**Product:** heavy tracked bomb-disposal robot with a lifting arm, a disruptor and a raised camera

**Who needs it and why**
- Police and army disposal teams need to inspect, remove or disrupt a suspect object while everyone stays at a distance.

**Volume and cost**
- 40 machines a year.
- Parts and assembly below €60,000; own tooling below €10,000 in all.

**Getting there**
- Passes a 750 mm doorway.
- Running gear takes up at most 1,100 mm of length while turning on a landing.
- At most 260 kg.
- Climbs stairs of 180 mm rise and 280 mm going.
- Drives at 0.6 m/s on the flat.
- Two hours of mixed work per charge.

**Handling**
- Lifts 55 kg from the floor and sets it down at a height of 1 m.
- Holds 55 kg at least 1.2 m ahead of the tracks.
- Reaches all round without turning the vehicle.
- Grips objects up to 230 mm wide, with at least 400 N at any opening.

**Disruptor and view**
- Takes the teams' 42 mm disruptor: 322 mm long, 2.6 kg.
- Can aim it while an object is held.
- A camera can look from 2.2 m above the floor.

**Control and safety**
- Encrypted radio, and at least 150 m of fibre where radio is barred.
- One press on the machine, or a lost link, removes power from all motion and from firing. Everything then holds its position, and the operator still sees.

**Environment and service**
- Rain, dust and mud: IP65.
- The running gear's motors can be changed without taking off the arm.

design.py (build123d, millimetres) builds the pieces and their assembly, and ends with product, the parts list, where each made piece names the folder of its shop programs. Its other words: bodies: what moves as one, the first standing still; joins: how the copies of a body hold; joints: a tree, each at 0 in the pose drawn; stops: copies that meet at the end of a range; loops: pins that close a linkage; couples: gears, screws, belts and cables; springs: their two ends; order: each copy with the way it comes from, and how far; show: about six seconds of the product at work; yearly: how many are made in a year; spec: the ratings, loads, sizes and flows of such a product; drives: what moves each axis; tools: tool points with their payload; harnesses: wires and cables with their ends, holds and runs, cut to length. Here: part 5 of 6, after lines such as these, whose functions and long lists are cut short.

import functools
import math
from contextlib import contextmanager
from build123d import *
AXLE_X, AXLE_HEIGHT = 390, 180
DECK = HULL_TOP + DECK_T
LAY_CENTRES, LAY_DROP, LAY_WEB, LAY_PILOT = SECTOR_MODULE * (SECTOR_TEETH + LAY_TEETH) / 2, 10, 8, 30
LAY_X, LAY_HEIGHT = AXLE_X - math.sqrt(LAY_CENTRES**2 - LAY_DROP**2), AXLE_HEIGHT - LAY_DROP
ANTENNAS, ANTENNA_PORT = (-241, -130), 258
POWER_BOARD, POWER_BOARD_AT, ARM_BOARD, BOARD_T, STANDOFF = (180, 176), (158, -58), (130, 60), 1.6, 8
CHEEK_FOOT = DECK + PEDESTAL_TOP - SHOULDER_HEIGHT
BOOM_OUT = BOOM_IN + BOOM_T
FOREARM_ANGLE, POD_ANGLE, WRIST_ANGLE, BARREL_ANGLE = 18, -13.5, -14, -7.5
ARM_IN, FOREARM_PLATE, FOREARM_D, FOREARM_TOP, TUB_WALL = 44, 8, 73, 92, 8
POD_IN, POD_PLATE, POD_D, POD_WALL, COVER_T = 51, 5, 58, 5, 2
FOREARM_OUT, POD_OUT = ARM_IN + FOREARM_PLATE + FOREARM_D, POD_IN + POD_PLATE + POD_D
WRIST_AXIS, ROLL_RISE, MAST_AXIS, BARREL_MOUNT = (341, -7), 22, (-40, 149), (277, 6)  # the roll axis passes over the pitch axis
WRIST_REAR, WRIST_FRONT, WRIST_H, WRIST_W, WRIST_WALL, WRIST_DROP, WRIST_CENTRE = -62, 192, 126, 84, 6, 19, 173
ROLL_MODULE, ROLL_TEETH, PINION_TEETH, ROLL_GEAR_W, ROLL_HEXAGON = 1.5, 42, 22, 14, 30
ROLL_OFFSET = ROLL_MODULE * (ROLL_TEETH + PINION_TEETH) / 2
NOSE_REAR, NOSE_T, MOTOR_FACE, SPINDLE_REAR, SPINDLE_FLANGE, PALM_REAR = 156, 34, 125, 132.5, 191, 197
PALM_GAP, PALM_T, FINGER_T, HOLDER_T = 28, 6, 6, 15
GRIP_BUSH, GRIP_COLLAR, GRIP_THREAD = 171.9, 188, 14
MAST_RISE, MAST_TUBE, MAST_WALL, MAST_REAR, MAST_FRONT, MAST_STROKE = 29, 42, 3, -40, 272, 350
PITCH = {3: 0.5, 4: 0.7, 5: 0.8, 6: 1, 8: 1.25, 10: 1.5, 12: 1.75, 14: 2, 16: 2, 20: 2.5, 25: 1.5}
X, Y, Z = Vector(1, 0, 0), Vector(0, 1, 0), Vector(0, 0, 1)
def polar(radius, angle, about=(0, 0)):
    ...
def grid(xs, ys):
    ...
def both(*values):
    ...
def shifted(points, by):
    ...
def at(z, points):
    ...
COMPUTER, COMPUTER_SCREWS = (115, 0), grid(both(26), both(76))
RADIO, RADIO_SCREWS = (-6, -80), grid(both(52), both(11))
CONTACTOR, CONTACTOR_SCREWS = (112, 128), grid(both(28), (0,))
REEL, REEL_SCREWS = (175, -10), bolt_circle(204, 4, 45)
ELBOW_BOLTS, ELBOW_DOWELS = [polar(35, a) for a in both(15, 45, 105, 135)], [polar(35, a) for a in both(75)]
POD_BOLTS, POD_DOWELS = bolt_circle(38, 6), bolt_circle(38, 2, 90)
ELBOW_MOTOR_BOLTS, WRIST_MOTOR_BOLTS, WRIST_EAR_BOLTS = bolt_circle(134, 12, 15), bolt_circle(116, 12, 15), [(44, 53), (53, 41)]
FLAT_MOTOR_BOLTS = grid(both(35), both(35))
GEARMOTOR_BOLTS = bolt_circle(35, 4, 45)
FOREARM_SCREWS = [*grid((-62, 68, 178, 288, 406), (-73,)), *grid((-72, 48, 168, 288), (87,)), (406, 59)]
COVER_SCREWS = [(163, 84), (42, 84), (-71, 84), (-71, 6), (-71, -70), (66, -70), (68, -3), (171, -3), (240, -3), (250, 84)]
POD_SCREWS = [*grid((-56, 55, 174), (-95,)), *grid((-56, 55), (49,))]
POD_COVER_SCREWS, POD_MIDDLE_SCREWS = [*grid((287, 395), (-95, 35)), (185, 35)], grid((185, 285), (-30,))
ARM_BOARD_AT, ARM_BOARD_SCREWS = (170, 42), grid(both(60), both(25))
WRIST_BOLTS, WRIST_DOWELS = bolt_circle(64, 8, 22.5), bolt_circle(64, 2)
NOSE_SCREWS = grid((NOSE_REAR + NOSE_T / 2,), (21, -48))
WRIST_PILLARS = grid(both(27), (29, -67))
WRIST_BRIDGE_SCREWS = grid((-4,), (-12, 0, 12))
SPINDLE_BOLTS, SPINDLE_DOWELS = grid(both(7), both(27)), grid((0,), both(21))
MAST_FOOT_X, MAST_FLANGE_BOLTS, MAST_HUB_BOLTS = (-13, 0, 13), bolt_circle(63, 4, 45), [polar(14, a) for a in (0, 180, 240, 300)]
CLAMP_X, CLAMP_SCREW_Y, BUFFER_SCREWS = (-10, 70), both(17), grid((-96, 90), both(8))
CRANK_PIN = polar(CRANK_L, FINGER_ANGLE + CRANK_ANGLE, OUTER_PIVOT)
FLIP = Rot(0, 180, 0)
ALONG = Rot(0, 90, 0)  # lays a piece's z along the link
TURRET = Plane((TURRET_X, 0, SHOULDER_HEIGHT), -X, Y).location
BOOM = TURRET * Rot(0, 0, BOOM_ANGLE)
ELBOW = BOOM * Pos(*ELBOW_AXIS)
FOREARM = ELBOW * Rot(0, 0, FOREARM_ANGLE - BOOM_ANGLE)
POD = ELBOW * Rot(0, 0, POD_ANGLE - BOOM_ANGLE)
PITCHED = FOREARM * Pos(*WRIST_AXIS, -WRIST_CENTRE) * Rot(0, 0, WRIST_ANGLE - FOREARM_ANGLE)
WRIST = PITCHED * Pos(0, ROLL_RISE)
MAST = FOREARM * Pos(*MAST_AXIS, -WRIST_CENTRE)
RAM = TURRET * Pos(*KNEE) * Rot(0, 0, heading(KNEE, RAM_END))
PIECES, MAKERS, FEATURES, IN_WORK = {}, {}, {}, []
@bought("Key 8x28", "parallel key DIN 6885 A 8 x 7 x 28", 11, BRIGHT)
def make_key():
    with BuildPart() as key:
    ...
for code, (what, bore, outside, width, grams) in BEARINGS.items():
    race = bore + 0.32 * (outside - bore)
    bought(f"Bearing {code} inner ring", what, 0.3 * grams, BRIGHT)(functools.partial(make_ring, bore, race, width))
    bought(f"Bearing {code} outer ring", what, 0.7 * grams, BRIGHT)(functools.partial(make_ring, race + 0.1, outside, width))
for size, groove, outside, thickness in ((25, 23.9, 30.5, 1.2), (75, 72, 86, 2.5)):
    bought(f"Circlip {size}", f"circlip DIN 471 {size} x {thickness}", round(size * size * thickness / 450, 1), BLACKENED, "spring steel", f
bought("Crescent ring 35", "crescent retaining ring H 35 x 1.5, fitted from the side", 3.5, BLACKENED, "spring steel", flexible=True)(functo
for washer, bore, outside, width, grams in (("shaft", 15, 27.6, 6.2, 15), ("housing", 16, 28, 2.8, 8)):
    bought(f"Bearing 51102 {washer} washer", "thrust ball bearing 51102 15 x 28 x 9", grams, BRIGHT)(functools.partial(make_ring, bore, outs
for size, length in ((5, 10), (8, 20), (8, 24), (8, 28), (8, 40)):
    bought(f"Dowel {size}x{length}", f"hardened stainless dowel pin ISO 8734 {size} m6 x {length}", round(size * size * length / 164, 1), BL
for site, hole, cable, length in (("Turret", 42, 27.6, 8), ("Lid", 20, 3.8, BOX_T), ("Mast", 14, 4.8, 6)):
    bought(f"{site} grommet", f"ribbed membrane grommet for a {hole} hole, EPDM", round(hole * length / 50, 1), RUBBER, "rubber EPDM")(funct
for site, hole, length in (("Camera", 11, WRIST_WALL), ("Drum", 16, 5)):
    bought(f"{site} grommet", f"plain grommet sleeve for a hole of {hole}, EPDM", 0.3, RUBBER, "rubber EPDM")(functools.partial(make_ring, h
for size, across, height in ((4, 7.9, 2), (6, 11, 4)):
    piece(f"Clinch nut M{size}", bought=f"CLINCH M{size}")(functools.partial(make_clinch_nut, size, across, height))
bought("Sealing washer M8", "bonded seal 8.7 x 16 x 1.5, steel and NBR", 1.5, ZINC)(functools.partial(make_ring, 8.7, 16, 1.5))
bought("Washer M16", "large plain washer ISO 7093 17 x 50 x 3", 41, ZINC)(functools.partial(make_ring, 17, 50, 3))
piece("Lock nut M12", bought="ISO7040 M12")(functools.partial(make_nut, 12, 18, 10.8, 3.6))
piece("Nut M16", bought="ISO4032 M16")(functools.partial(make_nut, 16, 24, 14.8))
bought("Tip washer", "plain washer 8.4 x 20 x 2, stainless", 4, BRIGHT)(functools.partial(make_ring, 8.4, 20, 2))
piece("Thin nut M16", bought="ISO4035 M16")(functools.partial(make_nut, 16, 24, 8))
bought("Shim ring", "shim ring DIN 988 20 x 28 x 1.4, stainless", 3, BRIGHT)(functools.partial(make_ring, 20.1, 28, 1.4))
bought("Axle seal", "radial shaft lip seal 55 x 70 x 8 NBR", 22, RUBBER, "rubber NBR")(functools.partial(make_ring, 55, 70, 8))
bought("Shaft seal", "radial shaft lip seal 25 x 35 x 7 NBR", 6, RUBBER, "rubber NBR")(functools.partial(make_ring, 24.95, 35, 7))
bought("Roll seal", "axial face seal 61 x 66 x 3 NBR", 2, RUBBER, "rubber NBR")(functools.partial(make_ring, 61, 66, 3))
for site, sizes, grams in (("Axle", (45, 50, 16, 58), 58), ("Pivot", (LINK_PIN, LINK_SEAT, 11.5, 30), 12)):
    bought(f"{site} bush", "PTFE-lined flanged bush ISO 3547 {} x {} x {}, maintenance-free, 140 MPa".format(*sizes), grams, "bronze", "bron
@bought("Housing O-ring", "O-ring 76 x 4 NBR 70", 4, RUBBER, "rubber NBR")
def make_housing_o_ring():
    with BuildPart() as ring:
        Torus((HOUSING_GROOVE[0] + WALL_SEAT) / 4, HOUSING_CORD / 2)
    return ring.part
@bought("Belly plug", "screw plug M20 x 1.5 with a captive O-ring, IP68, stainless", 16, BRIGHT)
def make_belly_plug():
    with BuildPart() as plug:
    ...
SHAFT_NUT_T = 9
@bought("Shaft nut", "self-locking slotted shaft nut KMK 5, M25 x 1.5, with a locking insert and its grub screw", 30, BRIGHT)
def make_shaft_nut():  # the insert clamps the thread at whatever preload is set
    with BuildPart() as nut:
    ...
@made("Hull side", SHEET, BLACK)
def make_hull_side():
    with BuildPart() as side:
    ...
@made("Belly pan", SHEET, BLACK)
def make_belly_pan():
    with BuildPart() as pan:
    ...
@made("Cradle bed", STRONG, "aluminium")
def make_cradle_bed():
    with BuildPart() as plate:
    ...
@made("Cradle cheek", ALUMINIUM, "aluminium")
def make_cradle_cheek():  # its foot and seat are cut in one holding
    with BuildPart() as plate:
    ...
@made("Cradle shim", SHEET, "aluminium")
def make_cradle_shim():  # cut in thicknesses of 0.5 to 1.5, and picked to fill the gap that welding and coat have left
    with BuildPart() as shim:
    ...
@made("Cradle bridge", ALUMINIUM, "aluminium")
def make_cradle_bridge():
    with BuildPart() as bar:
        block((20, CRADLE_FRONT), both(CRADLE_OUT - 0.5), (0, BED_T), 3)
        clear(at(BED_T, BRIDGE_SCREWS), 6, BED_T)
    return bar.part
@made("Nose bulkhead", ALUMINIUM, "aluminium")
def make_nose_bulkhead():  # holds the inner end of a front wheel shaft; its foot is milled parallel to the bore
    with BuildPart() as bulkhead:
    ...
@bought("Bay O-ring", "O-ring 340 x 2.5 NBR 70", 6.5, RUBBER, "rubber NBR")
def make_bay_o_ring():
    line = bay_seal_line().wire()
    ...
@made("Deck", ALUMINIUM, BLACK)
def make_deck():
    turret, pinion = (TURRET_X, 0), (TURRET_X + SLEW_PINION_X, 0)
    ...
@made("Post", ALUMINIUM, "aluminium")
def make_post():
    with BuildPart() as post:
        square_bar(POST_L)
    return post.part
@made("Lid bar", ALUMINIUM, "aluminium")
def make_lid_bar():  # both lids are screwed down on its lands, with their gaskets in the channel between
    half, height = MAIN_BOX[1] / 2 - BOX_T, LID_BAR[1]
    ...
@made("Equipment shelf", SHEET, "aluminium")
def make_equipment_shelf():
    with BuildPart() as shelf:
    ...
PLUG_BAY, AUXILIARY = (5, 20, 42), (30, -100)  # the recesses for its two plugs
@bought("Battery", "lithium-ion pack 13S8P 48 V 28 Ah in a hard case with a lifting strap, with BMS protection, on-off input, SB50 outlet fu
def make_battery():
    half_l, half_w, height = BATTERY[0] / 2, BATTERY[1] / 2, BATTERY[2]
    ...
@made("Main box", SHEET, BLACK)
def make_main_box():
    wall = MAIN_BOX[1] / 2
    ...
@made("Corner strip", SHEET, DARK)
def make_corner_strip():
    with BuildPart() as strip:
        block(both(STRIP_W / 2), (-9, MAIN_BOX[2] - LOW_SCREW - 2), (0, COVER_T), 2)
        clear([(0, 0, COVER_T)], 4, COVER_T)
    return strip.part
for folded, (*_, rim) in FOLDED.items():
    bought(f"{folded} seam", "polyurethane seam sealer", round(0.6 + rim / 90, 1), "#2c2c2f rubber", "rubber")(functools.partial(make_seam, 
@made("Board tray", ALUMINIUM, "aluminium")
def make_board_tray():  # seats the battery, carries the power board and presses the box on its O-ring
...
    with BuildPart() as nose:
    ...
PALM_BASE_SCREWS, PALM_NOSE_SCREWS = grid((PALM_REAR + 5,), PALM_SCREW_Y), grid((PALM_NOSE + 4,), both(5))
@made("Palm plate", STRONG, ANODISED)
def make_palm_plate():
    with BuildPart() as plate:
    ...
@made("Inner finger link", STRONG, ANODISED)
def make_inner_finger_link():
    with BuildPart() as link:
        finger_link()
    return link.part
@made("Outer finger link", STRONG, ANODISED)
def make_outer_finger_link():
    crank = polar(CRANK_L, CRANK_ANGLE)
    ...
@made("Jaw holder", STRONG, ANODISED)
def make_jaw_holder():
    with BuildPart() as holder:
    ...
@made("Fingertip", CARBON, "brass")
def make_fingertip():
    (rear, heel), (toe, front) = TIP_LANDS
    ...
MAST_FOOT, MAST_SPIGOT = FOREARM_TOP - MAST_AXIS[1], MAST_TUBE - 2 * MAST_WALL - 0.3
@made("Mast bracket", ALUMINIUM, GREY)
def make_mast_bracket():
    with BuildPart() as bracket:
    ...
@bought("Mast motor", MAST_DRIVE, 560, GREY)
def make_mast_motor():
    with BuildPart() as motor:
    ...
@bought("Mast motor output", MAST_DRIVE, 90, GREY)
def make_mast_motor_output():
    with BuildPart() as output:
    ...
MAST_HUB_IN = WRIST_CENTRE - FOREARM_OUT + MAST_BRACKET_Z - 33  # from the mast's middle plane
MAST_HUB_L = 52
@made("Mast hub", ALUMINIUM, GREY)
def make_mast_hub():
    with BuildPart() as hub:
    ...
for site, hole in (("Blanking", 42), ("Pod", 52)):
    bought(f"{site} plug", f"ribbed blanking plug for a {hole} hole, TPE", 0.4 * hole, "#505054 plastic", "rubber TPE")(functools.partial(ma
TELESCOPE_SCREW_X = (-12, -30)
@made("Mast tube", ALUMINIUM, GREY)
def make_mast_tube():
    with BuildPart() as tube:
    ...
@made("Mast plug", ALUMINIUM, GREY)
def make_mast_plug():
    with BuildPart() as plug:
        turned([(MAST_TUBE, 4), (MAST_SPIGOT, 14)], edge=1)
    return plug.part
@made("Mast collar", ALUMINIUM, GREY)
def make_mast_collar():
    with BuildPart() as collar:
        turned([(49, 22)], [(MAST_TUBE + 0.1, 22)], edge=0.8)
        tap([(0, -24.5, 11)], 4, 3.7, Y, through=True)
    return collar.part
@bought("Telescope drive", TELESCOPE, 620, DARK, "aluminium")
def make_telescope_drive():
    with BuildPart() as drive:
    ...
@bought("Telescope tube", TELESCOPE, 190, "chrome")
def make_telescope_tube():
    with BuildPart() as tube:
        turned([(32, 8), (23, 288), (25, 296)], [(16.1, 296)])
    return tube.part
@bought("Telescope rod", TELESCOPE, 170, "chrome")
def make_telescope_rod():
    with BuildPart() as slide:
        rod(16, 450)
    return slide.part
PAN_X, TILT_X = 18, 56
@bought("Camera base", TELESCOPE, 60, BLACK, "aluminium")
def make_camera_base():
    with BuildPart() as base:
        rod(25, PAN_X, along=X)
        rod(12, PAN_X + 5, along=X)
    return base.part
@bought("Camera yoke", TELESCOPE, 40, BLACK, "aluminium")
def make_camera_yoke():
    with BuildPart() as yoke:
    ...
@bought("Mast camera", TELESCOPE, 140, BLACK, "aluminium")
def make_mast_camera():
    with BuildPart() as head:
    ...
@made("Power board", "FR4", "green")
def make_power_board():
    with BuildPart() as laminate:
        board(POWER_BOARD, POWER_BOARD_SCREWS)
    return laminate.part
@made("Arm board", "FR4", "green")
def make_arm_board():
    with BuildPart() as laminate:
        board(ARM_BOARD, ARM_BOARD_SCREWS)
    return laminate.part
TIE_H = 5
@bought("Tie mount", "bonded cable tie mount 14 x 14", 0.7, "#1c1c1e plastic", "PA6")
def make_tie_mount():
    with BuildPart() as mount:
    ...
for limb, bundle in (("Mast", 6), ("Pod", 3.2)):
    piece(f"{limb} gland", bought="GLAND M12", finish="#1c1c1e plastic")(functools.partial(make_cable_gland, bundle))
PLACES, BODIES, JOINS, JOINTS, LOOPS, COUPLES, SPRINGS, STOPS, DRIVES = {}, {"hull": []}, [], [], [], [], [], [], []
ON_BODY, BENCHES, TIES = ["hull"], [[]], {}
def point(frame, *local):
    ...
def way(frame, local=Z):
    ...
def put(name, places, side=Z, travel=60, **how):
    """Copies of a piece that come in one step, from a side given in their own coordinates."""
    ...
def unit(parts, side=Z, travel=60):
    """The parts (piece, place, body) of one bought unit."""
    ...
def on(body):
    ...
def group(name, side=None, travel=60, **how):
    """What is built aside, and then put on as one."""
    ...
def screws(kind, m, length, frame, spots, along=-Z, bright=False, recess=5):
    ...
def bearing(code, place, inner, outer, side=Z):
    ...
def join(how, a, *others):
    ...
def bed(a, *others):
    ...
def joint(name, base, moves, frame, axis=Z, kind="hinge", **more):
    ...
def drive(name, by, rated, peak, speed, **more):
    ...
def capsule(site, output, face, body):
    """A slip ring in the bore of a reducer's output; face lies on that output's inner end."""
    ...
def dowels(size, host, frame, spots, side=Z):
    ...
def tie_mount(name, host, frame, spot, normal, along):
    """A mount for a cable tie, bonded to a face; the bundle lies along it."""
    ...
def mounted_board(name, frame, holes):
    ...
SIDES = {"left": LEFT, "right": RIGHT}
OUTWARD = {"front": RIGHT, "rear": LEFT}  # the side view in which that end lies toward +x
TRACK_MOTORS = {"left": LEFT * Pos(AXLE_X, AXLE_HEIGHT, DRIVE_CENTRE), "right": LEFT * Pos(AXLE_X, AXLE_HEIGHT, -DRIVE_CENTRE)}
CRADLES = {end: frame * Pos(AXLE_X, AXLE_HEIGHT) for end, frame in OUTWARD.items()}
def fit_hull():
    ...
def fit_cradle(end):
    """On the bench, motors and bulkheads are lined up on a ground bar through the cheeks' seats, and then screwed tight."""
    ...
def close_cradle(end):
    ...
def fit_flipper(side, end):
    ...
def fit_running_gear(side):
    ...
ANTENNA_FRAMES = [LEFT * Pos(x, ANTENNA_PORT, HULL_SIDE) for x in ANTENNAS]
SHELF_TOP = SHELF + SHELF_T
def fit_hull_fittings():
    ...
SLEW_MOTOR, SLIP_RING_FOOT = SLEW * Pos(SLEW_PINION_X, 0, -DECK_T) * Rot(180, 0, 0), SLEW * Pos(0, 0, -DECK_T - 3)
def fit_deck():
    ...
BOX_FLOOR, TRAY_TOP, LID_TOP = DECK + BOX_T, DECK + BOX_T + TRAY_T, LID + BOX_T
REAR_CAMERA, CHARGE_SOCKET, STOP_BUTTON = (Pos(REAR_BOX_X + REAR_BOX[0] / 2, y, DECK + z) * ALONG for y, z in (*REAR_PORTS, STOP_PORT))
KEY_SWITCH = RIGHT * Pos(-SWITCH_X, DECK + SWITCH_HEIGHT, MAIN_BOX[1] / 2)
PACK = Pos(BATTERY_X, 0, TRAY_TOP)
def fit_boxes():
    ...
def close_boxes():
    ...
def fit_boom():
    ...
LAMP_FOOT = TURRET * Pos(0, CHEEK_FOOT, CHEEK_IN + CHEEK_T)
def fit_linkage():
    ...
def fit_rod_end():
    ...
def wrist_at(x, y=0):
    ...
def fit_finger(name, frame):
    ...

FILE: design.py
def fit_wrist_drive():
    nose, front = put("Wrist nose", wrist_at(NOSE_REAR)), NOSE_REAR + NOSE_T
    rings = [bearing("32907", wrist_at(x), "gripper", "wrist", side) for x, side in ((NOSE_REAR, -Z), (front - ROLL_BEARING, Z))]
    join("press", nose, *(outer for _, outer in rings), put("Roll seal", wrist_at(front - 2)))
    with on("gripper"):
        with group("spindle", way(WRIST, X), 70):
            spindle = put("Roll spindle", wrist_at(SPINDLE_REAR))
            join("press", spindle, put("Link bush", wrist_at(GRIP_BUSH)), rings[1][0])
            with on("grip screw"):
                screw = put("Grip screw", wrist_at(SCREW_REAR))
            thrust = unit([("Bearing 51102 shaft washer", wrist_at(GRIP_COLLAR), "grip screw"), ("Bearing 51102 housing washer", wrist_at(PALM_REAR - 2.8), "gripper")], travel=100)
            join("press", screw, thrust[0])  # a transition fit: collar and palm hold it
            with on("grip screw"):
                join("press", screw, put("Grip O-ring", wrist_at(GRIP_SEAL), travel=90))  # stretched into its groove
            with group("palm base", way(WRIST, X), 90):
                dowels("5x10", put("Palm base", wrist_at(PALM_REAR)), wrist_at(PALM_REAR), at(-3.8, SPINDLE_DOWELS), -Z)
            bed(spindle, "Palm base-1")
            screws("Sunk", 5, 16, wrist_at(PALM_REAR), at(10, SPINDLE_BOLTS))
        put("Roll gear", wrist_at(ROLL_GEAR_REAR), -Z)
        put("Shaft nut", wrist_at(ROLL_GEAR_REAR - SHAFT_NUT_T), -Z, 15)
    put("Wrist pillar", [wrist_at(MOTOR_FACE + 6) * Pos(*p) for p in WRIST_PILLARS], -Z)
    screws("Cap", 4, 40, wrist_at(front), at(0, WRIST_PILLARS))
    pinion = wrist_at(MOTOR_FACE, -ROLL_OFFSET) * Rot(0, 0, -90)
    with group("wrist motors", way(WRIST, -X)):
        put("Wrist motor plate", wrist_at(MOTOR_FACE))
        grip = unit([("Grip motor", wrist_at(MOTOR_FACE), "wrist"), ("Grip motor shaft", wrist_at(MOTOR_FACE), "grip screw")], -Z)
        roll = unit([("Roll motor", pinion, "wrist"), ("Roll motor shaft", pinion, "roll pinion")], -Z)
        screws("Sunk", 4, 12, wrist_at(MOTOR_FACE), at(6, [p for centre in WRIST_MOTORS for p in shifted(GEARMOTOR_BOLTS, centre)]))
        with on("roll pinion"):
            put("Roll pinion", pinion * Pos(0, 0, 10))
            screws("Set", 3, 4, pinion, [(-9.99, 0, 13)], X)
    screws("Cap", 4, 14, wrist_at(MOTOR_FACE), at(0, WRIST_PILLARS), Z)
    joint("wrist roll", "wrist", "gripper", wrist_at(WRIST_FRONT))
    joint("roll pinion", "wrist", "roll pinion", pinion)
    joint("grip screw", "gripper", "grip screw", wrist_at(PALM_REAR))
    COUPLES.append({"follows": "roll pinion", "drive": "wrist roll", "ratio": -ROLL_TEETH / PINION_TEETH, "between": ["Roll pinion-1", "Roll gear-1"]})
    drive("wrist roll", roll, 45, 65, 40)  # 25 N m through 42:22 at 97% is 46; a full load 76 off the axis asks 41
    drive("jaws", grip, 8500, 10000, 1.5, **{"with": "wrist roll"})


def fit_gripper():
    with on("grip nut"):
        put("Grip nut", WRIST * Pos(CRANK_PIN[0], 0, -NUT_T / 2), X, 70)
    joint("jaws", "gripper", "grip nut", WRIST * Pos(CRANK_PIN[0], 0), X, "slide", range=[-4.7, 20.6])
    COUPLES.append({"follows": "grip screw", "drive": "jaws", "ratio": -360 / PITCH[GRIP_THREAD], "between": ["Grip screw-1", "Grip nut-1"]})
    fit_finger("upper", WRIST)
    fit_finger("lower", WRIST * Rot(180, 0, 0))
    with on("gripper"):
        put("Palm nose", wrist_at(PALM_NOSE), travel=20)
        for face in (WRIST, WRIST * Rot(180, 0, 0)):
            put("Palm plate", face * Pos(0, 0, PALM_GAP / 2), travel=20)
            screws("Button", 5, 14, face, at(PALM_GAP / 2 + PALM_T, PALM_BASE_SCREWS))
            screws("Button", 3, 12, face, at(PALM_GAP / 2 + PALM_T, PALM_NOSE_SCREWS))


def fit_wrist():
    side = WRIST_W / 2
    join("press", put("Wrist box", WRIST), put("Camera grommet", WRIST * Pos(WRIST_CAMERA_LEAD, 0, -side), -Z))
    dowels("8x24", put("Wrist ring", PITCHED * Pos(0, 0, side - WRIST_WALL - 10), -X, 110), PITCHED, at(side - 16, WRIST_DOWELS))
    with group("wrist drive", way(WRIST, X), 190):
        fit_wrist_drive()
    screws("Sunk", 5, 16, WRIST, at(side, NOSE_SCREWS))
    screws("Sunk", 5, 16, WRIST, [(NOSE_SCREWS[0][0], -WRIST_DROP - WRIST_H / 2, z) for z in both(12)], Y)
    fit_gripper()
    put("Wrist bridge", WRIST * Pos(WRIST_BRIDGE_SCREWS[0][0] - 4, 0, WRIST_WALL - side) * ALONG, -Z, 70)
    screws("Sunk", 3, 12, WRIST, at(-side, WRIST_BRIDGE_SCREWS), Z)
    camera = WRIST * Pos(WRIST_CAMERA_X, 0, -side) * Rot(180, 0, 0)
    join("glue", *unit([("Wrist camera", camera, "wrist"), ("Wrist camera lens", camera, "wrist")], travel=10))
    screws("Sunk", 3, 8, camera, at(2, WRIST_CAMERA_SCREWS))
    bed("Wrist box-1", "Wrist nose-1", "Wrist camera-1", put("Wrist cap", wrist_at(WRIST_REAR), -Z))
    screws("Sunk", 3, 12, WRIST, at(side, WRIST_CAP_SCREWS))
    joint("wrist pitch", "forearm", "wrist", PITCHED * Pos(0, 0, side + 30), range=[-95 - WRIST_ANGLE + FOREARM_ANGLE, 120 - WRIST_ANGLE + FOREARM_ANGLE], after={"mast fold": 90})


MAST_ROOT = FOREARM * Pos(*MAST_AXIS, MAST_BRACKET_Z - FOREARM_OUT)
GLANDS = {"mast": FOREARM * Pos(0, 0, -FOREARM_OUT) * Plane(MAST_GLAND, Y, -X).location, "pod": POD * Pos(*POD_GLAND, POD_OUT)}
ARM_BOARD_FRAME = FOREARM * Pos(*ARM_BOARD_AT, -ARM_IN - FOREARM_PLATE) * FLIP
ELBOW_FACE = Pos(0, 0, -ARM_IN - FOREARM_PLATE) * Rot(180, 0, 0)
CAPSULE_FACES = {"Elbow": FOREARM * ELBOW_FACE * Pos(0, 0, ELBOW_OUTPUT[1]), "Pod": POD * Pos(0, 0, POD_IN + POD_PLATE + POD_OUTPUT[1])}


def fit_forearm():
    with on("forearm"), group("forearm", way(FOREARM, -Z), 20):
        tub = put("Forearm", FOREARM * Pos(0, 0, -FOREARM_OUT))
        put("Mast bracket", MAST_ROOT, Y)
        put("Mast gland", GLANDS["mast"], travel=12)
        screws("Cap", 6, 20, MAST_ROOT, [(x, MAST_FOOT - 9, MAST_BRACKET_T / 2) for x in MAST_FOOT_X], Y)
        axis = FOREARM * Pos(*WRIST_AXIS, TUB_WALL - FOREARM_OUT)
        turning = axis * Rot(0, 0, WRIST_ANGLE - FOREARM_ANGLE)
        motor = unit([("Wrist pitch motor", axis, "forearm"), ("Wrist pitch motor output", turning, "wrist")], travel=90)
        screws("Sunk", 6, 20, axis, at(-TUB_WALL, WRIST_MOTOR_BOLTS), Z)
        screws("Button", 6, 20, axis, at(-TUB_WALL, WRIST_EAR_BOLTS), Z, bright=True)
        with on("wrist"):
            with group("wrist", way(FOREARM, -Z)):
                fit_wrist()
            bed(motor[1], "Wrist box-1")
            screws("Cap", 6, 60, turning, at(WRIST_OUTPUT[1], WRIST_BOLTS), recess=40)
        with group("forearm plate", way(FOREARM)):
            plate = put("Forearm plate", FOREARM * Pos(0, 0, -ARM_IN - FOREARM_PLATE))
            elbow = unit([("Elbow motor", FOREARM * ELBOW_FACE, "forearm"), ("Elbow motor output", ELBOW * ELBOW_FACE, "boom")])
            screws("Sunk", 6, 20, FOREARM, at(-ARM_IN, ELBOW_MOTOR_BOLTS))
            capsule("Elbow", elbow[1], CAPSULE_FACES["Elbow"], "forearm")
            tie_mount("elbow", elbow[0], FOREARM * ELBOW_FACE, (*polar(58, -25), ELBOW_CASE[1]), Z, Vector(polar(1, -25)))
            tie_mount("forearm", plate, FOREARM, (268, 5, -ARM_IN - FOREARM_PLATE), -Z, X)
            tie_mount("mast", plate, FOREARM, (62, 74, -ARM_IN - FOREARM_PLATE), -Z, X)
            mounted_board("Arm board", ARM_BOARD_FRAME, ARM_BOARD_SCREWS)
        bed(tub, plate, motor[0])
        bed(plate, elbow[0])
        screws("Sunk", 4, 16, FOREARM, at(-ARM_IN, FOREARM_SCREWS))
    with on("boom"):
        screws("Cap", 8, 100, ELBOW, at(BOOM_OUT, ELBOW_BOLTS))
    joint("elbow", "boom", "forearm", FOREARM * Pos(0, 0, -70), range=[-15, 105])
    drive("elbow", elbow, 550, 800, 6)  # 0.48 N m through 3000:1 at 40%
    drive("wrist pitch", motor, 280, 560, 15)  # 0.48 N m through 1200:1 at 50%; 55 kg held level ask 269


def fit_mast():
    with on("forearm"):
        motor = unit([("Mast motor", MAST_ROOT, "forearm"), ("Mast motor output", MAST_ROOT, "mast")], -Z)
        screws("Button", 3, 12, MAST_ROOT, at(-3, MAST_FLANGE_BOLTS), Z)
    with on("mast"):
        join("press", motor[1], put("Mast grommet", MAST_ROOT * Pos(0, 0, -5)))
    axis, hub = MAST * Pos(0, MAST_RISE), MAST * Pos(0, 0, MAST_HUB_IN - MAST_HUB_L)
    with on("mast"):
        with group("mast", way(MAST, -Z)):
            join("weld", put("Mast hub", hub), put("Mast tube", axis * Pos(MAST_REAR, 0) * ALONG, Y))  # TIG
            join("glue", "Mast tube-1", put("Mast plug", axis * Pos(MAST_REAR - 4, 0) * ALONG, -Z))
            for x in (45, 155):
                put("Mast collar", axis * Pos(x, 0) * ALONG, travel=250)
                screws("Cap", 4, 5, axis, [(x + 11, -MAST_TUBE / 2 - 5, 0)], Y)
            front = axis * Pos(MAST_FRONT, 0)
            parts = [("Telescope drive", front, "mast"), ("Telescope rod", front * Pos(-32, 0) * ALONG, "mast head"), ("Telescope tube", front * Pos(92, 0) * ALONG, "mast")]
            head = front * Pos(418, 0)
            telescope = unit([*parts, ("Camera base", head, "mast head"), ("Camera yoke", head, "camera yoke"), ("Mast camera", head, "mast camera")], X)
            screws("Sunk", 4, 10, front, [(x, 0, MAST_TUBE / 2) for x in TELESCOPE_SCREW_X])
        screws("Cap", 4, 10, hub, at(MAST_HUB_L - 5, MAST_HUB_BOLTS), Z)
        join("press", "Mast hub-1", put("Blanking plug", hub * Pos(0, 0, -3), -Z))
    joint("mast fold", "forearm", "mast", MAST_ROOT, range=[0, 120])
    joint("mast slide", "mast", "mast head", front, X, "slide", range=[0, MAST_STROKE])
    joint("camera pan", "mast head", "camera yoke", head * Pos(PAN_X, 0), X, range=[-175, 175])
    joint("camera tilt", "camera yoke", "mast camera", head * Pos(TILT_X, 0), range=[-140, 30])
    drive("camera pan", telescope[3:5], 0.5, 1, 60)
    drive("camera tilt", telescope[4:], 0.5, 1, 60)
    drive("mast fold", motor, 8.9, 11, 20)  # the mast, level and run out, asks 7.1
    drive("mast slide", telescope[:2], 150, 200, 20)


TOOL_MOUNT, FIRING_FACE = POD * Pos(*BARREL_MOUNT, POD_OUT) * Rot(0, 0, BARREL_ANGLE), POD * Pos(*FIRING_UNIT, POD_OUT)
SIGHT = POD * Pos(*TOOL_CAMERA, POD_OUT) * Rot(0, 0, BARREL_ANGLE)


def fit_pod():
    inside = Pos(0, 0, POD_IN + POD_PLATE)
    with on("pod"):
        with group("pod", way(POD)):
            plate = put("Pod plate", POD * Pos(0, 0, POD_IN))
            motor = unit([("Pitch motor", POD * inside, "pod"), ("Pitch motor output", ELBOW * inside, "boom")])
            screws("Button", 6, 20, POD, at(POD_IN, FLAT_MOTOR_BOLTS), Z, bright=True)
            capsule("Pod", motor[1], CAPSULE_FACES["Pod"], "pod")
            tie_mount("pod", motor[0], POD * inside, (34, 0, FLAT_W), Z, X)
            with group("pod tub", way(POD)):
                tie_mount("pod face", put("Pod", POD * inside), POD, (262, 40, POD_OUT - 9), Y, X)
                bed("Pod-1", put("Firing unit", FIRING_FACE))
                put("Panel nut", FIRING_FACE * Pos(0, 0, -POD_WALL) * FLIP, travel=10)
                put("Pod gland", GLANDS["pod"], travel=12)
            screws("Button", 4, 12, POD, at(POD_IN, POD_SCREWS), Z)
        with on("boom"):
            screws("Cap", 5, 45, ELBOW * inside, at(POD_OUTPUT[1], POD_BOLTS), recess=40)
        join("press", "Pod-1", put("Pod plug", POD * Pos(0, 0, POD_OUT + 3) * FLIP, -Z))
        put("Tool camera", SIGHT)
        screws("Button", 4, 12, SIGHT, at(4, TOOL_CAMERA_SCREWS))
        bed(plate, "Pod-1", motor[0], put("Pod cover", POD * Pos(0, 0, POD_IN - COVER_T), path=[way(POD, Z * -2), way(POD, Y * 160)]))
        screws("Button", 4, 14, POD, at(POD_IN - COVER_T, POD_COVER_SCREWS), Z)
        screws("Button", 4, 8, POD, at(POD_IN - COVER_T, POD_MIDDLE_SCREWS), Z)
    joint("pod pitch", "boom", "pod", POD * Pos(0, 0, 70), range=[-30, 90])
    drive("pod pitch", motor, 80, 150, 15)


def fit_disruptor():
    mount, bore = TOOL_MOUNT, BUFFER_H + CLAMP_RISE
    clamps = [mount * Plane((x - CLAMP_T / 2, 0, bore), Y, X).location for x in CLAMP_X]
    seats = [mount * Pos(BUFFER_ENDS[0], y, BUFFER_H / 2) for y, _ in BUFFER_RODS[::2]]
    with on("disruptor"):
        with group("tool mount", way(POD)):
            slide = unit([("Recoil buffer", mount, "pod"), ("Recoil carriage", mount, "disruptor"), *(("Recoil spring", seat * ALONG, "pod") for seat in seats)])
            held = put("Tool clamp", clamps, Y)
            screws("Sunk", 5, 20, mount, at(0.6, grid(CLAMP_X, CLAMP_SCREW_Y)), Z)
        with on("pod"):
            screws("Sunk", 6, 20, mount, at(BUFFER_H, BUFFER_SCREWS))
        join("clamp", put("Disruptor", mount * Pos(-88, 0, bore) * ALONG, travel=200), *held)
        for clamp in clamps:
            screws("Cap", 6, 22, clamp, [(11, 33, CLAMP_T / 2)], -X)
    joint("recoil", "pod", "disruptor", mount * Pos(0, 0, BUFFER_H / 2), -X, "slide", range=[0, RECOIL])
    for spring, seat in zip(slide[2:], seats):
        SPRINGS.append({"copy": spring, "from": ["pod", point(seat, 0, 0)], "to": ["disruptor", point(seat, CARRIAGE_REAR - BUFFER_ENDS[0], 0)]})
    STOPS.extend({"joint": "recoil", "at": end, "between": slide[:2]} for end in (0, RECOIL))


def close_forearm():
    with on("forearm"):
        bed("Forearm-1", put("Forearm cover", FOREARM * Pos(0, 0, -FOREARM_OUT - COVER_T), path=[[0, -2, 0], way(FOREARM, X * -120)]))
        screws("Button", 3, 6, FOREARM, at(-FOREARM_OUT - COVER_T, COVER_SCREWS), Z)


fit_hull()
for extremity in OUTWARD:
    fit_cradle(extremity)
    for flank in SIDES:
        fit_flipper(flank, extremity)
    close_cradle(extremity)
for flank in SIDES:
    fit_running_gear(flank)
fit_hull_fittings()
fit_deck()
fit_boxes()
fit_boom()
fit_linkage()
fit_rod_end()
fit_forearm()
fit_mast()
fit_pod()
fit_disruptor()
close_forearm()
close_boxes()


# ---------------------------------------------------------------- wiring
# +48V         battery, 40 A fuse in the pack, switched on by the key: 10 mm2 to the contactor
# +48V_DRIVE   behind the contactor, fused for each branch below what its wire and plug bear: tracks 20 A each (11 rated,
#              24 for seconds), flippers 10 A each, turret 5 A, boom and pod 10 A, forearm 15 A. The computer keeps the sum under 40.
# +48V_AUX     the pack's second outlet, 7.5 A fuse: charge socket (5 A), precharge (1 A, slow), logic (2 A)
# +48V_LOGIC   computer, and over its PoE ports the radio and the fibre reel
# +12V, 0V     converter on the power board, 2 A fuse, with a return apart from the motors': five cameras, lamp, shoulder encoder, stop circuit
# Each gearmotor holds its own driver, brake and encoder, and takes a supply pair and CAN (250 kbit/s) on a screened twisted pair.
# Each camera has a coaxial line. The boom driver runs the shoulder actuator, reads its limit switches and the shoulder encoder,
# and fuses the pod at 3 A. The supplies of boom and forearm pass M12 power plugs of 16 A, apart from the signals.
# A self-holding relay feeds both the contactor's coil and the precharge. The stop button opens its plus, and the computer's watchdog
# its return (remote stop, lost link, failed check, crash): drives and firing unit lose all power and the brakes fall, while cameras and
# links stay on. Only the operator's reset picks the relay up again; it then precharges the drives through a PTC, which bears a shorted
# rail. Within a second the computer closes the contactor, if its mirror contact and the rail's voltage are right, or drops the relay.
# There is no fan.

CAN, CAMERAS = ["CANH", "CANL", "SCREEN"], ("WRIST", "MAST", "TOOL", "DRIVE", "REAR")


def bus(supply, back="GND"):
    return [supply, back, *CAN]


def video(*cameras):
    return [f"{line}_{camera}" for camera in cameras for line in ("VIDEO", "BRAID")]


def camera_lines(*cameras):
    return ["+12V", "0V", *video(*cameras)]


BRANCHES = {  # place along the board, fuse, wire and working current
    "forearm": (-60, 15, "AWG14 PTFE", 11),
    "boom": (-42, 10, "AWG16 PTFE", 8),
    "front flippers": (-6, 10, "AWG16 silicone", 9),
    "rear flippers": (14, 10, "AWG16 silicone", 9),
    "left track": (35, 20, "AWG12 silicone", 14),
    "right track": (56, 20, "AWG12 silicone", 14),
}
RAILS = {name: "+48V_" + name.split()[0].upper() for name in BRANCHES}
POWER_SOCKETS = {  # place on the board, and nets by pin
    "drives": (-78, 62, ["+48V_DRIVE"]),
    "return": (-78, 22, ["GND"]),
    "pack": (-66, -42, ["+48V_AUX", "GND", "PACK_ON", "PACK_RETURN"]),
    "controls": (79, 48, ["PACK_ON", "PACK_RETURN", "LATCH", "COIL_RETURN", "+12V", "MIRROR"]),
    "tail": (62, 6, [*camera_lines("REAR"), "+48V_CHARGE", "GND", "+12V", "STOP_OK"]),
    "computer": (6, 6, [*bus("+48V_LOGIC"), "ENABLE", "LAMP_ON", "WATCHDOG", "STOP_OK", "LATCH", "MIRROR", "RAIL_SENSE", *camera_lines(*CAMERAS)]),
    "turret": (-24, 74, bus("+48V_SLEW")),
    "arm": (-50, 32, [*CAN, *camera_lines(*CAMERAS[:3]), *camera_lines("DRIVE"), "+12V", "LAMP_RETURN"]),
    **{name: (x, 76, ["GND", RAILS[name]]) for name, (x, *_) in BRANCHES.items()},
    **{f"{name} CAN": (x, 32, CAN) for name, (x, *_) in list(BRANCHES.items())[2:]},
}
ARM_SOCKETS = {
    "supply": (48, -13, ["GND", RAILS["forearm"]]),
    "boom": (46, 6, [*CAN, *camera_lines(*CAMERAS[:2])]),
    "elbow": (20, -20, bus("+48V_ELBOW")),
    "wrist pitch": (-4, -20, bus("+48V_PITCH")),
    "wrist": (-38, -14, [*bus("+48V_WRIST"), *bus("+48V_WRIST"), *camera_lines("WRIST")]),
    "mast": (14, 12, [*bus("+48V_MAST"), *bus("+48V_MAST"), *camera_lines("MAST")]),
}
SOCKETS = {"Power": POWER_SOCKETS, "Arm": ARM_SOCKETS}
COLOURS = {"+48": "red", "GND": "black", "0V": "grey", "+12": "orange"}
SCREENED = {  # by its first net: the cable, its diameter, and the colours of its cores and screen
    "CANH": ("2x0.14 screened twisted pair robot cable, 120 ohm", 2.5, ("yellow", "green", "clear")),
    "VIDEO": ("coax 75 ohm", 1.3, ("white", "clear")),
}
SIGNAL, HARNESSES, CODED = ("AWG24 PTFE", 0.3), [], {"keyed": "labels and length"}


def reference(board, socket):
    return f"J{list(SOCKETS[board]).index(socket) + 1}"


def header(board, socket, **more):
    return {"board": f"{board} board-1", "ref": reference(board, socket), **more}


def end_on(copy, by, frame, spot, out, row=None, **more):
    return {"on": copy, "by": by, "at": point(frame, *spot), "out": way(frame, out), **({"row": way(frame, row)} if row else {}), **more}


def tie(name, bundle, early=False):
    """A tie on its mount; an early one goes on with the mount, while a hand still reaches it."""
    mount, place = TIES[name]
    return {"tie": mount, "at": point(place, 0, 0, TIE_H + bundle / 2 + 0.2), "along": way(place, X), **({"after": mount} if early else {})}


def gland(name):
    return {"by": f"{name.title()} gland-1", "at": point(GLANDS[name], 0, 0, 7), "along": way(GLANDS[name])}


def lines(nets, a, b, first=1, onto=1, size=SIGNAL, signal=SIGNAL):
    """Wires and cables from pins first... of end a to pins onto... of end b; the first two nets are of this size."""
    found, k = [], 0
    while k < len(nets):
        if cable := SCREENED.get(nets[k].split("_")[0]):
            cores = [[nets[n], str(first + n), str(onto + n), colour, 0.05] for n, colour in enumerate(cable[2], k)]
            found.append({"kind": cable[0], "d": cable[1], "from": a, "to": b, "cores": cores})
            k += len(cores)
        else:
            gauge, amps = size if k < 2 else signal
            colour = next((c for start, c in COLOURS.items() if nets[k].startswith(start)), "blue")
            found.append([nets[k], f"{a}.{first + k}", f"{b}.{onto + k}", f"{gauge} {colour}", amps])
            k += 1
    return found


def covered(cover, *via):
    return {"via": list(via), "cover": cover}


def harness(name, after, ends, runs, contents, holds=None):
    wires, cables = ([line for line in contents if isinstance(line, kind)] for kind in (list, dict))
    HARNESSES.append({"name": name, "after": after, "ends": ends, "holds": holds or {}, "runs": runs, "wires": wires, "cables": cables})


def lead(name, after, board, socket, far_end, route, size, holds=None):
    """A harness without branches, from a unit to a socket of a board."""
    ends = {"board": header(board, socket, **CODED), "unit": far_end}
    harness(name, after, ends, [covered("braid", "unit", *route, "board")], lines(SOCKETS[board][socket][2], "board", "unit", size=size), holds)


def patch(name, after, kind, d, a, b, route):
    harness(name, after, {"a": a, "b": b}, [["a", *route, "b"]], [{"kind": kind, "d": d, "from": "a", "to": "b", "amps": 0.2}])


def through_hatch(x, y=68):
    return [[x, y, DECK - 6], [x, y, DECK + 48]]


def fork(x):
    """Where a bundle parts for its plugs on the power board."""
    return {"at": [x, 42, DECK + 74], "along": [0, -1, 0]}


def supply(branch, a, b, onto=1):
    return lines(POWER_SOCKETS[branch][2], a, b, onto=onto, size=BRANCHES[branch][2:])


def wire_drive(branch, motor, route, bundle, y=68):
    x = POWER_BOARD_AT[0] + BRANCHES[branch][0]
    ends = {"power": header("Power", branch, **CODED), "bus": header("Power", f"{branch} CAN", **CODED), "motor": motor}
    runs = [covered("braid", "motor", *route, *through_hatch(x, y), "fork"), ["fork", 45, "power"], ["fork", 90, "bus"]]
    harness(branch.capitalize(), "Power board-1", ends, runs, supply(branch, "power", "motor") + lines(CAN, "bus", "motor", onto=3), {"tie": tie(branch, bundle, early=True), "fork": fork(x)})

def wire_hull():
    boxed = "Power board-1"
    for k, (side, route) in enumerate((("left", [80, "tie", 240, [215, 20, 250]]), ("right", [80, "tie", 175])), 1):
        wire_drive(f"{side} track", end_on(f"Track motor-{k}", "lead", TRACK_MOTORS[side], (-49, 80, 0), -X, Z), route, 10, 62)
    barrel = (LAY_X - AXLE_X - FLIPPER_BARREL_END, FLIPPER_BARREL - LAY_DROP, 0)
    wire_drive("front flippers", end_on("Flipper motor-1", "lead", CRADLES["front"], barrel, -X, Z), [210, [5, 50, 125], [30, 100, 130], "tie", 275, [85, 102, 235]], 6.6)
    wire_drive("rear flippers", end_on("Flipper motor-2", "lead", CRADLES["rear"], barrel, -X, Z), [240, [34, 30, 138], [100, 95, 130], "tie", 220], 6.6)
    slew = end_on("Slew motor-1", "lead", SLEW_MOTOR, (SLEW_BARREL[0] + 10, -36, FLAT_W - 10), -Y, X)
    route = [175, [-100, 104, 242], "tie", 335, [60, 108, 242], [120, 70, 254], *through_hatch(134, 58), [134, 38, 358]]
    lead("Slew", boxed, "Power", "turret", slew, route, ("AWG20 silicone", 3.5), {"tie": tie("slew", 5, early=True)})

    ends = {name: header("Power", name, **CODED) for name in ("forearm", "boom", "arm")}
    ends["ring"] = end_on("Slip ring-1", "lead", SLIP_RING_FOOT, (0, 19, -9), Y, X)
    runs = [covered("braid", "ring", 110, [-330, 58, 264], "front", 185, [-190, 74, 264], "rear", 330, [-20, 106, 264], [55, 100, 260], *through_hatch(107), "fork"), ["fork", 45, "forearm"], ["fork", 47, "boom"], ["fork", 90, "arm"]]
    holds = {"front": tie("arm front", 8, early=True), "rear": tie("arm rear", 8, early=True), "fork": fork(107)}
    harness("Slip ring", boxed, ends, runs, supply("forearm", "forearm", "ring") + supply("boom", "boom", "ring", 3) + lines(POWER_SOCKETS["arm"][2], "arm", "ring", onto=5), holds)

    nets = POWER_SOCKETS["tail"][2]
    ends = {
        "board": header("Power", "tail"),
        "camera": end_on("Rear camera-1", "lead", REAR_CAMERA, (0, 0, -10), -Z, Y),
        "charger": end_on("Charge socket-1", "solder", CHARGE_SOCKET, (0, 0, -10), -Z, Y, after="Charge socket-1"),
        "button": end_on("Stop button-1", "ferrule", STOP_BUTTON, (0, 11, -20), Y, Z, pitch=8, after="Stop button-1"),
    }
    runs = [
        covered("braid", "box", 165, [326, 68, 300], [318, 70, 268], "deck", 310, [235, 82, 266], *through_hatch(214, 82), [224, 40, 370], [220, -30, 362], "board"),
        covered("sleeve", "box", 260, [408, 60, 316], [418, -30, 314], [402, -72, 335], "camera"),
        covered("twisted", "box", 75, "charger"),
        covered("sleeve", "box", 125, [410, 62, 331], "button"),
    ]
    contents = lines(nets[:4], "board", "camera") + lines(nets[4:6], "board", "charger", 5, size=("AWG20 PTFE", 4)) + lines(nets[6:], "board", "button", 7)
    harness("Tail", boxed, ends, runs, contents, {"box": tie("rear box", 4.4, early=True), "deck": tie("tail", 4.4, early=True)})


def wire_links():
    computer, radio, early = Pos(*COMPUTER, SHELF_TOP), Pos(*RADIO, SHELF_TOP), {"after": "Computer-1"}
    socket = end_on("Computer-1", "Micro-Fit 2x12", computer, (35, 40, 20), X, Y, **early)
    lead("Computer", "Power board-1", "Power", "computer", socket, [285, [184, 44, 235], [182, 46, DECK], [182, 40, 335], [178, 0, 362], [166, -40, 355]], ("AWG22 PTFE", 0.6))
    for k, (frame, z, length) in enumerate(zip(ANTENNA_FRAMES, (20, 42), (210, 95)), 1):
        port = end_on("Radio-1", "SMA", radio, (-45, 0, z), -X, keyed="labels")
        patch(f"Antenna {k}", "Computer-1", "coax RG178", 1.8, end_on(f"Antenna-{k}", "lead", frame, (0, 0, -17), -Z), port, [length, [ANTENNAS[k - 1] + 15, -85, 250]])
    patch("Radio link", "Computer-1", "Cat6 slim", 3.8, end_on("Computer-1", "RJ45", computer, (35, -30, 30), X, Y), end_on("Radio-1", "RJ45", radio, (45, -6, 38), X, Z), [310, [150, -90, 232], [205, -65, 232]])
    reel = end_on("Fibre reel-1", "RJ45", Pos(*REEL, LID_TOP), (-10, 96, 20), Y, X)
    route = [345, [145, 108, 235], [188, 84, DECK], [198, 108, 322], [*LID_PORT, 360], [*LID_PORT, LID_TOP + 5], [185, 148, 408]]
    patch("Fibre link", "Power board-1", "Cat6 slim", 3.8, end_on("Computer-1", "RJ45", computer, (0, 68, 24), Y, X, **early), reel, route)


def wire_box():
    contactor, heavy = Pos(*CONTACTOR, TRAY_TOP), "10 mm2 silicone"
    ends = {
        "pack": end_on("Battery-1", "SB50", PACK, (32, PLUG_BAY[1], 54), Y, X),
        "in": end_on("Contactor-1", "ring M5", contactor, (0, 11, 44), -X, Z),
        "board": header("Power", "return", by="ring M5", out=[-0.6, 0.8, 0]),
    }
    harness("Battery", "Battery-1", ends, [["pack", 155, [30, 120, 348], "in"], ["pack", 190, [30, 88, 348], [58, 55, 340], [60, 0, 330], "board"]],
            [["+48V", "pack.1", "in.1", f"{heavy} red", 38], ["GND", "pack.2", "board.1", f"{heavy} black", 38]])
    ends = {"out": end_on("Contactor-1", "ring M5", contactor, (0, -11, 44), -X, Z), "board": header("Power", "drives", by="ring M5", out=[0, 1, 0])}
    harness("Contactor", "Power board-1", ends, [["out", 135, [78, 90, 335], "board"]], [["+48V_DRIVE", "out.1", "board.1", f"{heavy} brown", 38]])
    lead("Pack", "Battery-1", "Power", "pack", end_on("Battery-1", "Mini-Fit 2x2", PACK, (AUXILIARY[0], AUXILIARY[1], 58), X, Y), [85], ("AWG18 PTFE", 5))
    nets = POWER_SOCKETS["controls"][2]
    ends = {"board": header("Power", "controls", **CODED), "key": end_on("Key switch-1", "ferrule", KEY_SWITCH, (0, 0, -30), -Z, X, pitch=10), "coil": end_on("Contactor-1", "lead", contactor, (20, 0, 14), X, Z)}
    runs = [covered("braid", "board", 110, [237, 15, 340], "tie"), covered("twisted", "tie", 115, [215, 108, 325], "key"), covered("twisted", "tie", 145, [200, 126, 305], "coil")]
    harness("Controls", "Power board-1", ends, runs, lines(nets[:2], "board", "key") + lines(nets[2:], "board", "coil", 3), {"tie": tie("controls", 3.6)})


def wire_boom():
    nets, foot = POWER_SOCKETS["arm"][2], TURRET * Pos(0, CHEEK_FOOT)
    ends = {
        "ring": end_on("Slip ring rotor-1", "lead", SLIP_RING_FOOT, (4, 2, SLIP_RING_L), Z, Y),
        "driver": end_on("Boom driver-1", "M23 12", BOOM, (DRIVER_ENDS[0], TRUNK_Y, SIGNAL_Z), -X, fitted_in_place=True),
        "power": end_on("Boom driver-1", "M12 power 4", BOOM, (DRIVER_ENDS[0], TRUNK_Y, POWER_Z), -X, fitted_in_place=True),
        "camera": end_on("Drive camera-1", "M8 4", foot, (26, 28, -25), -X, after="Drive camera-1"),
        "lamp": end_on("Lamp-1", "M8 3", LAMP_FOOT, (LAMP_AT[0] - 44, *LAMP_AT[1:]), -X),
    }
    runs = [
        covered("braid", "ring", 65, "turret"),
        covered("braid", "turret", 320, point(TURRET, -42, -30, 24), point(BOOM, 20, 52, 24), "boom", 65, "driver"),
        covered("braid", "boom", 95, "power"),
        covered("sleeve", "turret", 95, point(foot, -30, 74, -10), "camera"),
        covered("sleeve", "turret", 155, point(foot, -50, 76, 28), point(foot, -64, 70, 52), point(foot, -40, 63, 85), "lamp"),
    ]
    contents = [line for k, branch in enumerate(("forearm", "boom")) for line in lines(POWER_SOCKETS[branch][2], "ring", "power", 2 * k + 1, 2 * k + 1, BRANCHES[branch][2:])]
    contents += lines(nets[:11], "ring", "driver", 5) + lines(nets[11:15], "ring", "camera", 16) + lines(nets[15:], "ring", "lamp", 20)
    harness("Turret", "Lamp-1", ends, runs, contents, {"turret": tie("turret", 8, early=True), "boom": tie("boom foot", 7.4)})
    ends = {"driver": end_on("Boom driver-1", "M8 5", BOOM, (DRIVER_ENDS[0], 0, SOCKET_Z), -X), "encoder": end_on("Shoulder encoder-1", "lead", BOOM, (36, 0, SOCKET_Z), X, Z)}
    harness("Shoulder encoder", "Boom spacer-1", ends, [covered("sleeve", "driver", 235, "encoder")], lines(bus("+12V", "0V"), "driver", "encoder"))
    ends = {"driver": end_on("Boom driver-1", "M17 5", BOOM, (DRIVER_ENDS[0], -45, SOCKET_Z), -X), "actuator": end_on("Shoulder actuator-1", "lead", RAM, (48, 28, 0), Vector(polar(1, 80)), Z)}
    run = covered("braid", "driver", 180, point(BOOM, 190, -45, -14), point(BOOM, 125, -22, -22), "tie", 215, point(BOOM, 55, -118, 8), "actuator")
    harness("Shoulder actuator", "Lamp-1", ends, [run], lines(["MOTOR_A", "MOTOR_B", "LIMIT_IN", "LIMIT_OUT", "0V"], "driver", "actuator", size=("AWG16 PTFE", 6.5)), {"tie": tie("actuator", 5)})


def wire_elbow():
    """The slip rings' bare leads are threaded out through the hub's window, and then get their plugs. Shrink tube makes a bundle tight in a gland."""
    power, signals, pod = ARM_SOCKETS["supply"][2], ARM_SOCKETS["boom"][2], ("AWG22 PTFE", 1.6)
    stators = {site: end_on(f"{site} slip ring-1", "lead", face, (0, 0, -CAPSULES[site][1]), -Z, X) for site, face in CAPSULE_FACES.items()}
    necks = {"Elbow": CAPSULE_FACES["Elbow"] * Rot(0, 0, -25), "Pod": CAPSULE_FACES["Pod"]}
    rotors = {site: end_on(f"{site} slip ring rotor-1", "lead", neck, (CAPSULE_NECK / 2, 0, CAPSULES[site][2] + 8), X, Y) for site, neck in necks.items()}
    plugs = [end_on("Boom driver-1", kind, BOOM, (DRIVER_ENDS[1], TRUNK_Y, z), X, fitted_in_place=True) for kind, z in zip(("M12 power 4", "M12 12", "M17 9"), HEAD_SOCKETS)]
    ends = {"power": plugs[0], "driver": plugs[1], "ring": stators["Elbow"]}
    runs = [covered("braid", "power", 195, "boom"), covered("braid", "driver", 200, "boom"), covered("braid", "boom", 165, point(ELBOW, -60, 4, -5), point(ELBOW, -22, 0, -3), "ring")]
    contents = lines(power, "power", "ring", size=BRANCHES["forearm"][2:]) + lines(signals, "driver", "ring", onto=3)
    harness("Elbow", "@forearm", ends, runs, contents, {"boom": tie("elbow feed", 6.8)})
    ends, run = {"driver": plugs[2], "ring": stators["Pod"]}, covered("braid", "driver", 190, "boom", 165, point(ELBOW, -60, 4, 12), point(ELBOW, -22, 0, 12), "ring")
    harness("Pod feed", "@pod", ends, [run], lines(bus("+48V_POD") + camera_lines("TOOL"), "driver", "ring", size=pod), {"boom": tie("pod feed", 5)})

    ends = {"ring": rotors["Elbow"], "supply": header("Arm", "supply"), "board": header("Arm", "boom")}
    runs = [["ring", 52, "tie", 85, "supply"], ["tie", 95, "board"]]
    contents = lines(power, "ring", "supply", size=BRANCHES["forearm"][2:]) + lines(signals, "ring", "board", 3)
    harness("Forearm", "Arm board-1", ends, runs, contents, {"tie": tie("elbow", 6.8)})

    barrel = POD * Pos(0, -23, POD_IN + POD_PLATE + FLAT_W / 2)
    ends = {
        "ring": rotors["Pod"],
        "motor": end_on("Pitch motor-1", "Micro-Fit 2x3", barrel, (155, 0, 0), X, Y),
        "camera": end_on("Tool camera-1", "M8 4", SIGHT, (-17, 3, 16), -X, fitted_in_place=True),
    }
    runs = [
        ["ring", 26, "tie"],
        covered("sleeve", "tie", 235, point(POD, 185, 8, 88), point(POD, 202, -10, 76), "motor"),
        covered("shrink", "tie", 125, point(POD, 105, 12, 84), "gland"),
        covered("shrink", "gland", 205, point(POD, 132, 40, 152), point(POD, 170, 54, 118), "face", 80, "camera"),
    ]
    contents = lines(bus("+48V_POD"), "ring", "motor", size=pod) + lines(camera_lines("TOOL"), "ring", "camera", 6)
    harness("Pod", "Tool camera-1", ends, runs, contents, {"tie": tie("pod", 5.6, early=True), "gland": gland("pod"), "face": tie("pod face", 3.1)})

    ends = {"motor": end_on("Pitch motor-1", "JST PH 5", barrel, (145, -17, 0), -Y, X), "unit": end_on("Firing unit-1", "lead", FIRING_FACE, (0, 0, -10), -Z, X)}
    harness("Firing unit", "Pitch motor-1", ends, [covered("sleeve", "motor", 105, point(POD, 135, -78, 68), "unit")], lines(bus("+48V_FIRING"), "motor", "unit"))
    ends = {"unit": end_on("Firing unit-1", "M8 3", FIRING_FACE, (20, 0, 26), Z), "breech": end_on("Disruptor-1", "M8 3", TOOL_MOUNT, (-78, -21, BUFFER_H + CLAMP_RISE), -Y)}
    patch("Firing lead", "Disruptor-1", "2x0.5 screened twisted pair cable", 4, *ends.values(), [155, point(FIRING_FACE, 50, -22, 76)])


def wire_forearm():
    early = "@forearm plate"
    elbow = end_on("Elbow motor-1", "lead", FOREARM * ELBOW_FACE, (150, 22, ELBOW_CASE[1] / 2), -Y, X)
    lead("Elbow motor", early, "Arm", "elbow", elbow, [145, point(FOREARM, 150, 8, -102)], ("AWG20 PTFE", 3.3))
    pitch = end_on("Wrist pitch motor-1", "lead", FOREARM * Pos(*WRIST_AXIS, TUB_WALL - FOREARM_OUT), (-140, -37, WRIST_CASE[1] / 2), -X, Y)
    lead("Wrist pitch motor", early, "Arm", "wrist pitch", pitch, [95, point(FOREARM, 178, -10, -100)], ("AWG20 PTFE", 3.3))

    nets, rear = ARM_SOCKETS["wrist"][2], MOTOR_FACE - GEARMOTOR_L
    ends = {
        "board": header("Arm", "wrist", after=early, fitted_in_place=True, **CODED),
        "grip": end_on("Grip motor-1", "lead", WRIST, (rear, 12, 10), -X, Z),
        "roll": end_on("Roll motor-1", "lead", WRIST, (rear, -ROLL_OFFSET - 6, -10), -X, Z),
        "camera": end_on("Wrist camera-1", "JST GH 4", WRIST, (WRIST_CAMERA_LEAD, 0, -WRIST_W / 2), Z, Y),
    }
    holds = {"forearm": tie("forearm", 5.8, early=True), "bridge": {"tie": "Wrist bridge-1", "at": point(PITCHED, -11.1, 0, -4), "along": way(WRIST)}}
    runs = [
        ["board", 90, "forearm", 235, point(FOREARM, 322, -4, -61), point(PITCHED, 0, 0, 85), point(PITCHED, -3, 0, 38), "bridge"],
        ["bridge", 125, point(WRIST, -24, -10, -27), point(WRIST, -36, 8, -10), point(WRIST, -15, 12, 10), "grip"],
        ["bridge", 90, point(WRIST, -20, -36, -27), point(WRIST, -18, -54, -16), "roll"],
        ["bridge", 185, point(WRIST, -14, -34, -29), point(WRIST, 10, -36, -30), point(WRIST, 100, -6, -27), "camera"],
    ]
    fine = ("AWG26 PTFE", 0.1)
    contents = lines(nets[:5], "board", "grip", size=("AWG22 PTFE", 2.2)) + lines(nets[5:10], "board", "roll", 6, size=("AWG22 PTFE", 1.3)) + lines(nets[10:], "board", "camera", 11, size=fine, signal=fine)
    harness("Wrist", "Wrist bridge-1", ends, runs, contents, holds)

    # The telescope's own lead is threaded through the mast motor as the mast goes on, and gets its housing inside the forearm.
    nets = ARM_SOCKETS["mast"][2]
    ends = {
        "board": header("Arm", "mast", fitted_in_place=True, **CODED),
        "motor": end_on("Mast motor-1", "M8 5", MAST_ROOT, (0, 17, 35), Z, fitted_in_place=True),
        "telescope": end_on("Telescope drive-1", "lead", MAST, (MAST_FRONT - 40, MAST_RISE - 12, 0), -X, Z),
    }
    runs = [
        ["board", 115, "tie"],
        covered("shrink", "tie", 155, point(FOREARM, 0, 78, -66), point(FOREARM, -45, 70, -74), "gland"),
        covered("shrink", "gland", 190, point(FOREARM, -112, 95, -72), point(MAST_ROOT, -45, 8, 60), point(MAST_ROOT, -15, 17, 82), "motor"),
        covered("shrink", "gland", 505, point(FOREARM, -122, 95, -70), point(MAST_ROOT, -20, -4, 58), point(MAST_ROOT, 0, 0, 30), point(MAST_ROOT, 0, 0, -35), point(MAST, 4, 14, 0), point(MAST, 50, MAST_RISE, 0), "telescope"),
    ]
    harness("Mast", "@mast", ends, runs, lines(nets[:5], "board", "motor") + lines(nets[5:], "board", "telescope", 6), {"tie": tie("mast", 6, early=True), "gland": gland("mast")})


wire_hull()
wire_links()
wire_box()
wire_boom()
wire_elbow()
wire_forearm()


def outward_from(body):
    """The joints beyond a body, each before those that it carries."""
    return [found for j in JOINTS if j["on"] == body for found in (j, *outward_from(j["moves"]))]

def copies(name):
    return [place * MAKERS[name]() for place in PLACES[name]]


if __name__ == "__main__":
    assembly = Compound(children=[
        *copies("Belly pan"),  # Belly pan
        *copies("Hull side"),  # Hull side
        *copies("Post boss"),  # Post boss
        *copies("Frame post"),  # Frame post
        *copies("Washer M16"),  # Washer M16
        *copies("Nut M16"),  # Nut M16
        *copies("Belly plug"),  # Belly plug
        *copies("Cradle bed"),  # Cradle bed
        *copies("Flipper motor"),  # Flipper motor
        *copies("Flipper motor output"),  # Flipper motor output
        *copies("Flipper pinion"),  # Flipper pinion
        *copies("Cap screw M8x20"),  # Cap screw M8x20
        *copies("Sunk screw M8x20"),  # Sunk screw M8x20
        *copies("Nose bulkhead"),  # Nose bulkhead
        *copies("Tube bush"),  # Tube bush
        *copies("Cradle cheek"),  # Cradle cheek
        *copies("Sunk screw M6x20"),  # Sunk screw M6x20
        *copies("Cradle shim"),  # Cradle shim
        *copies("Sealing washer M8"),  # Sealing washer M8
        *copies("Hex screw M8x25"),  # Hex screw M8x25
        *copies("Bearing housing"),  # Bearing housing
        *copies("Axle bush"),  # Axle bush
        *copies("Axle seal"),  # Axle seal
        *copies("Housing O-ring"),  # Housing O-ring
        *copies("Circlip 75"),  # Circlip 75
        *copies("Flipper gear"),  # Flipper gear
        *copies("Flipper tube"),  # Flipper tube
        *copies("Shaft seal"),  # Shaft seal
        *copies("Bearing 6005 inner ring"),  # Bearing 6005 inner ring
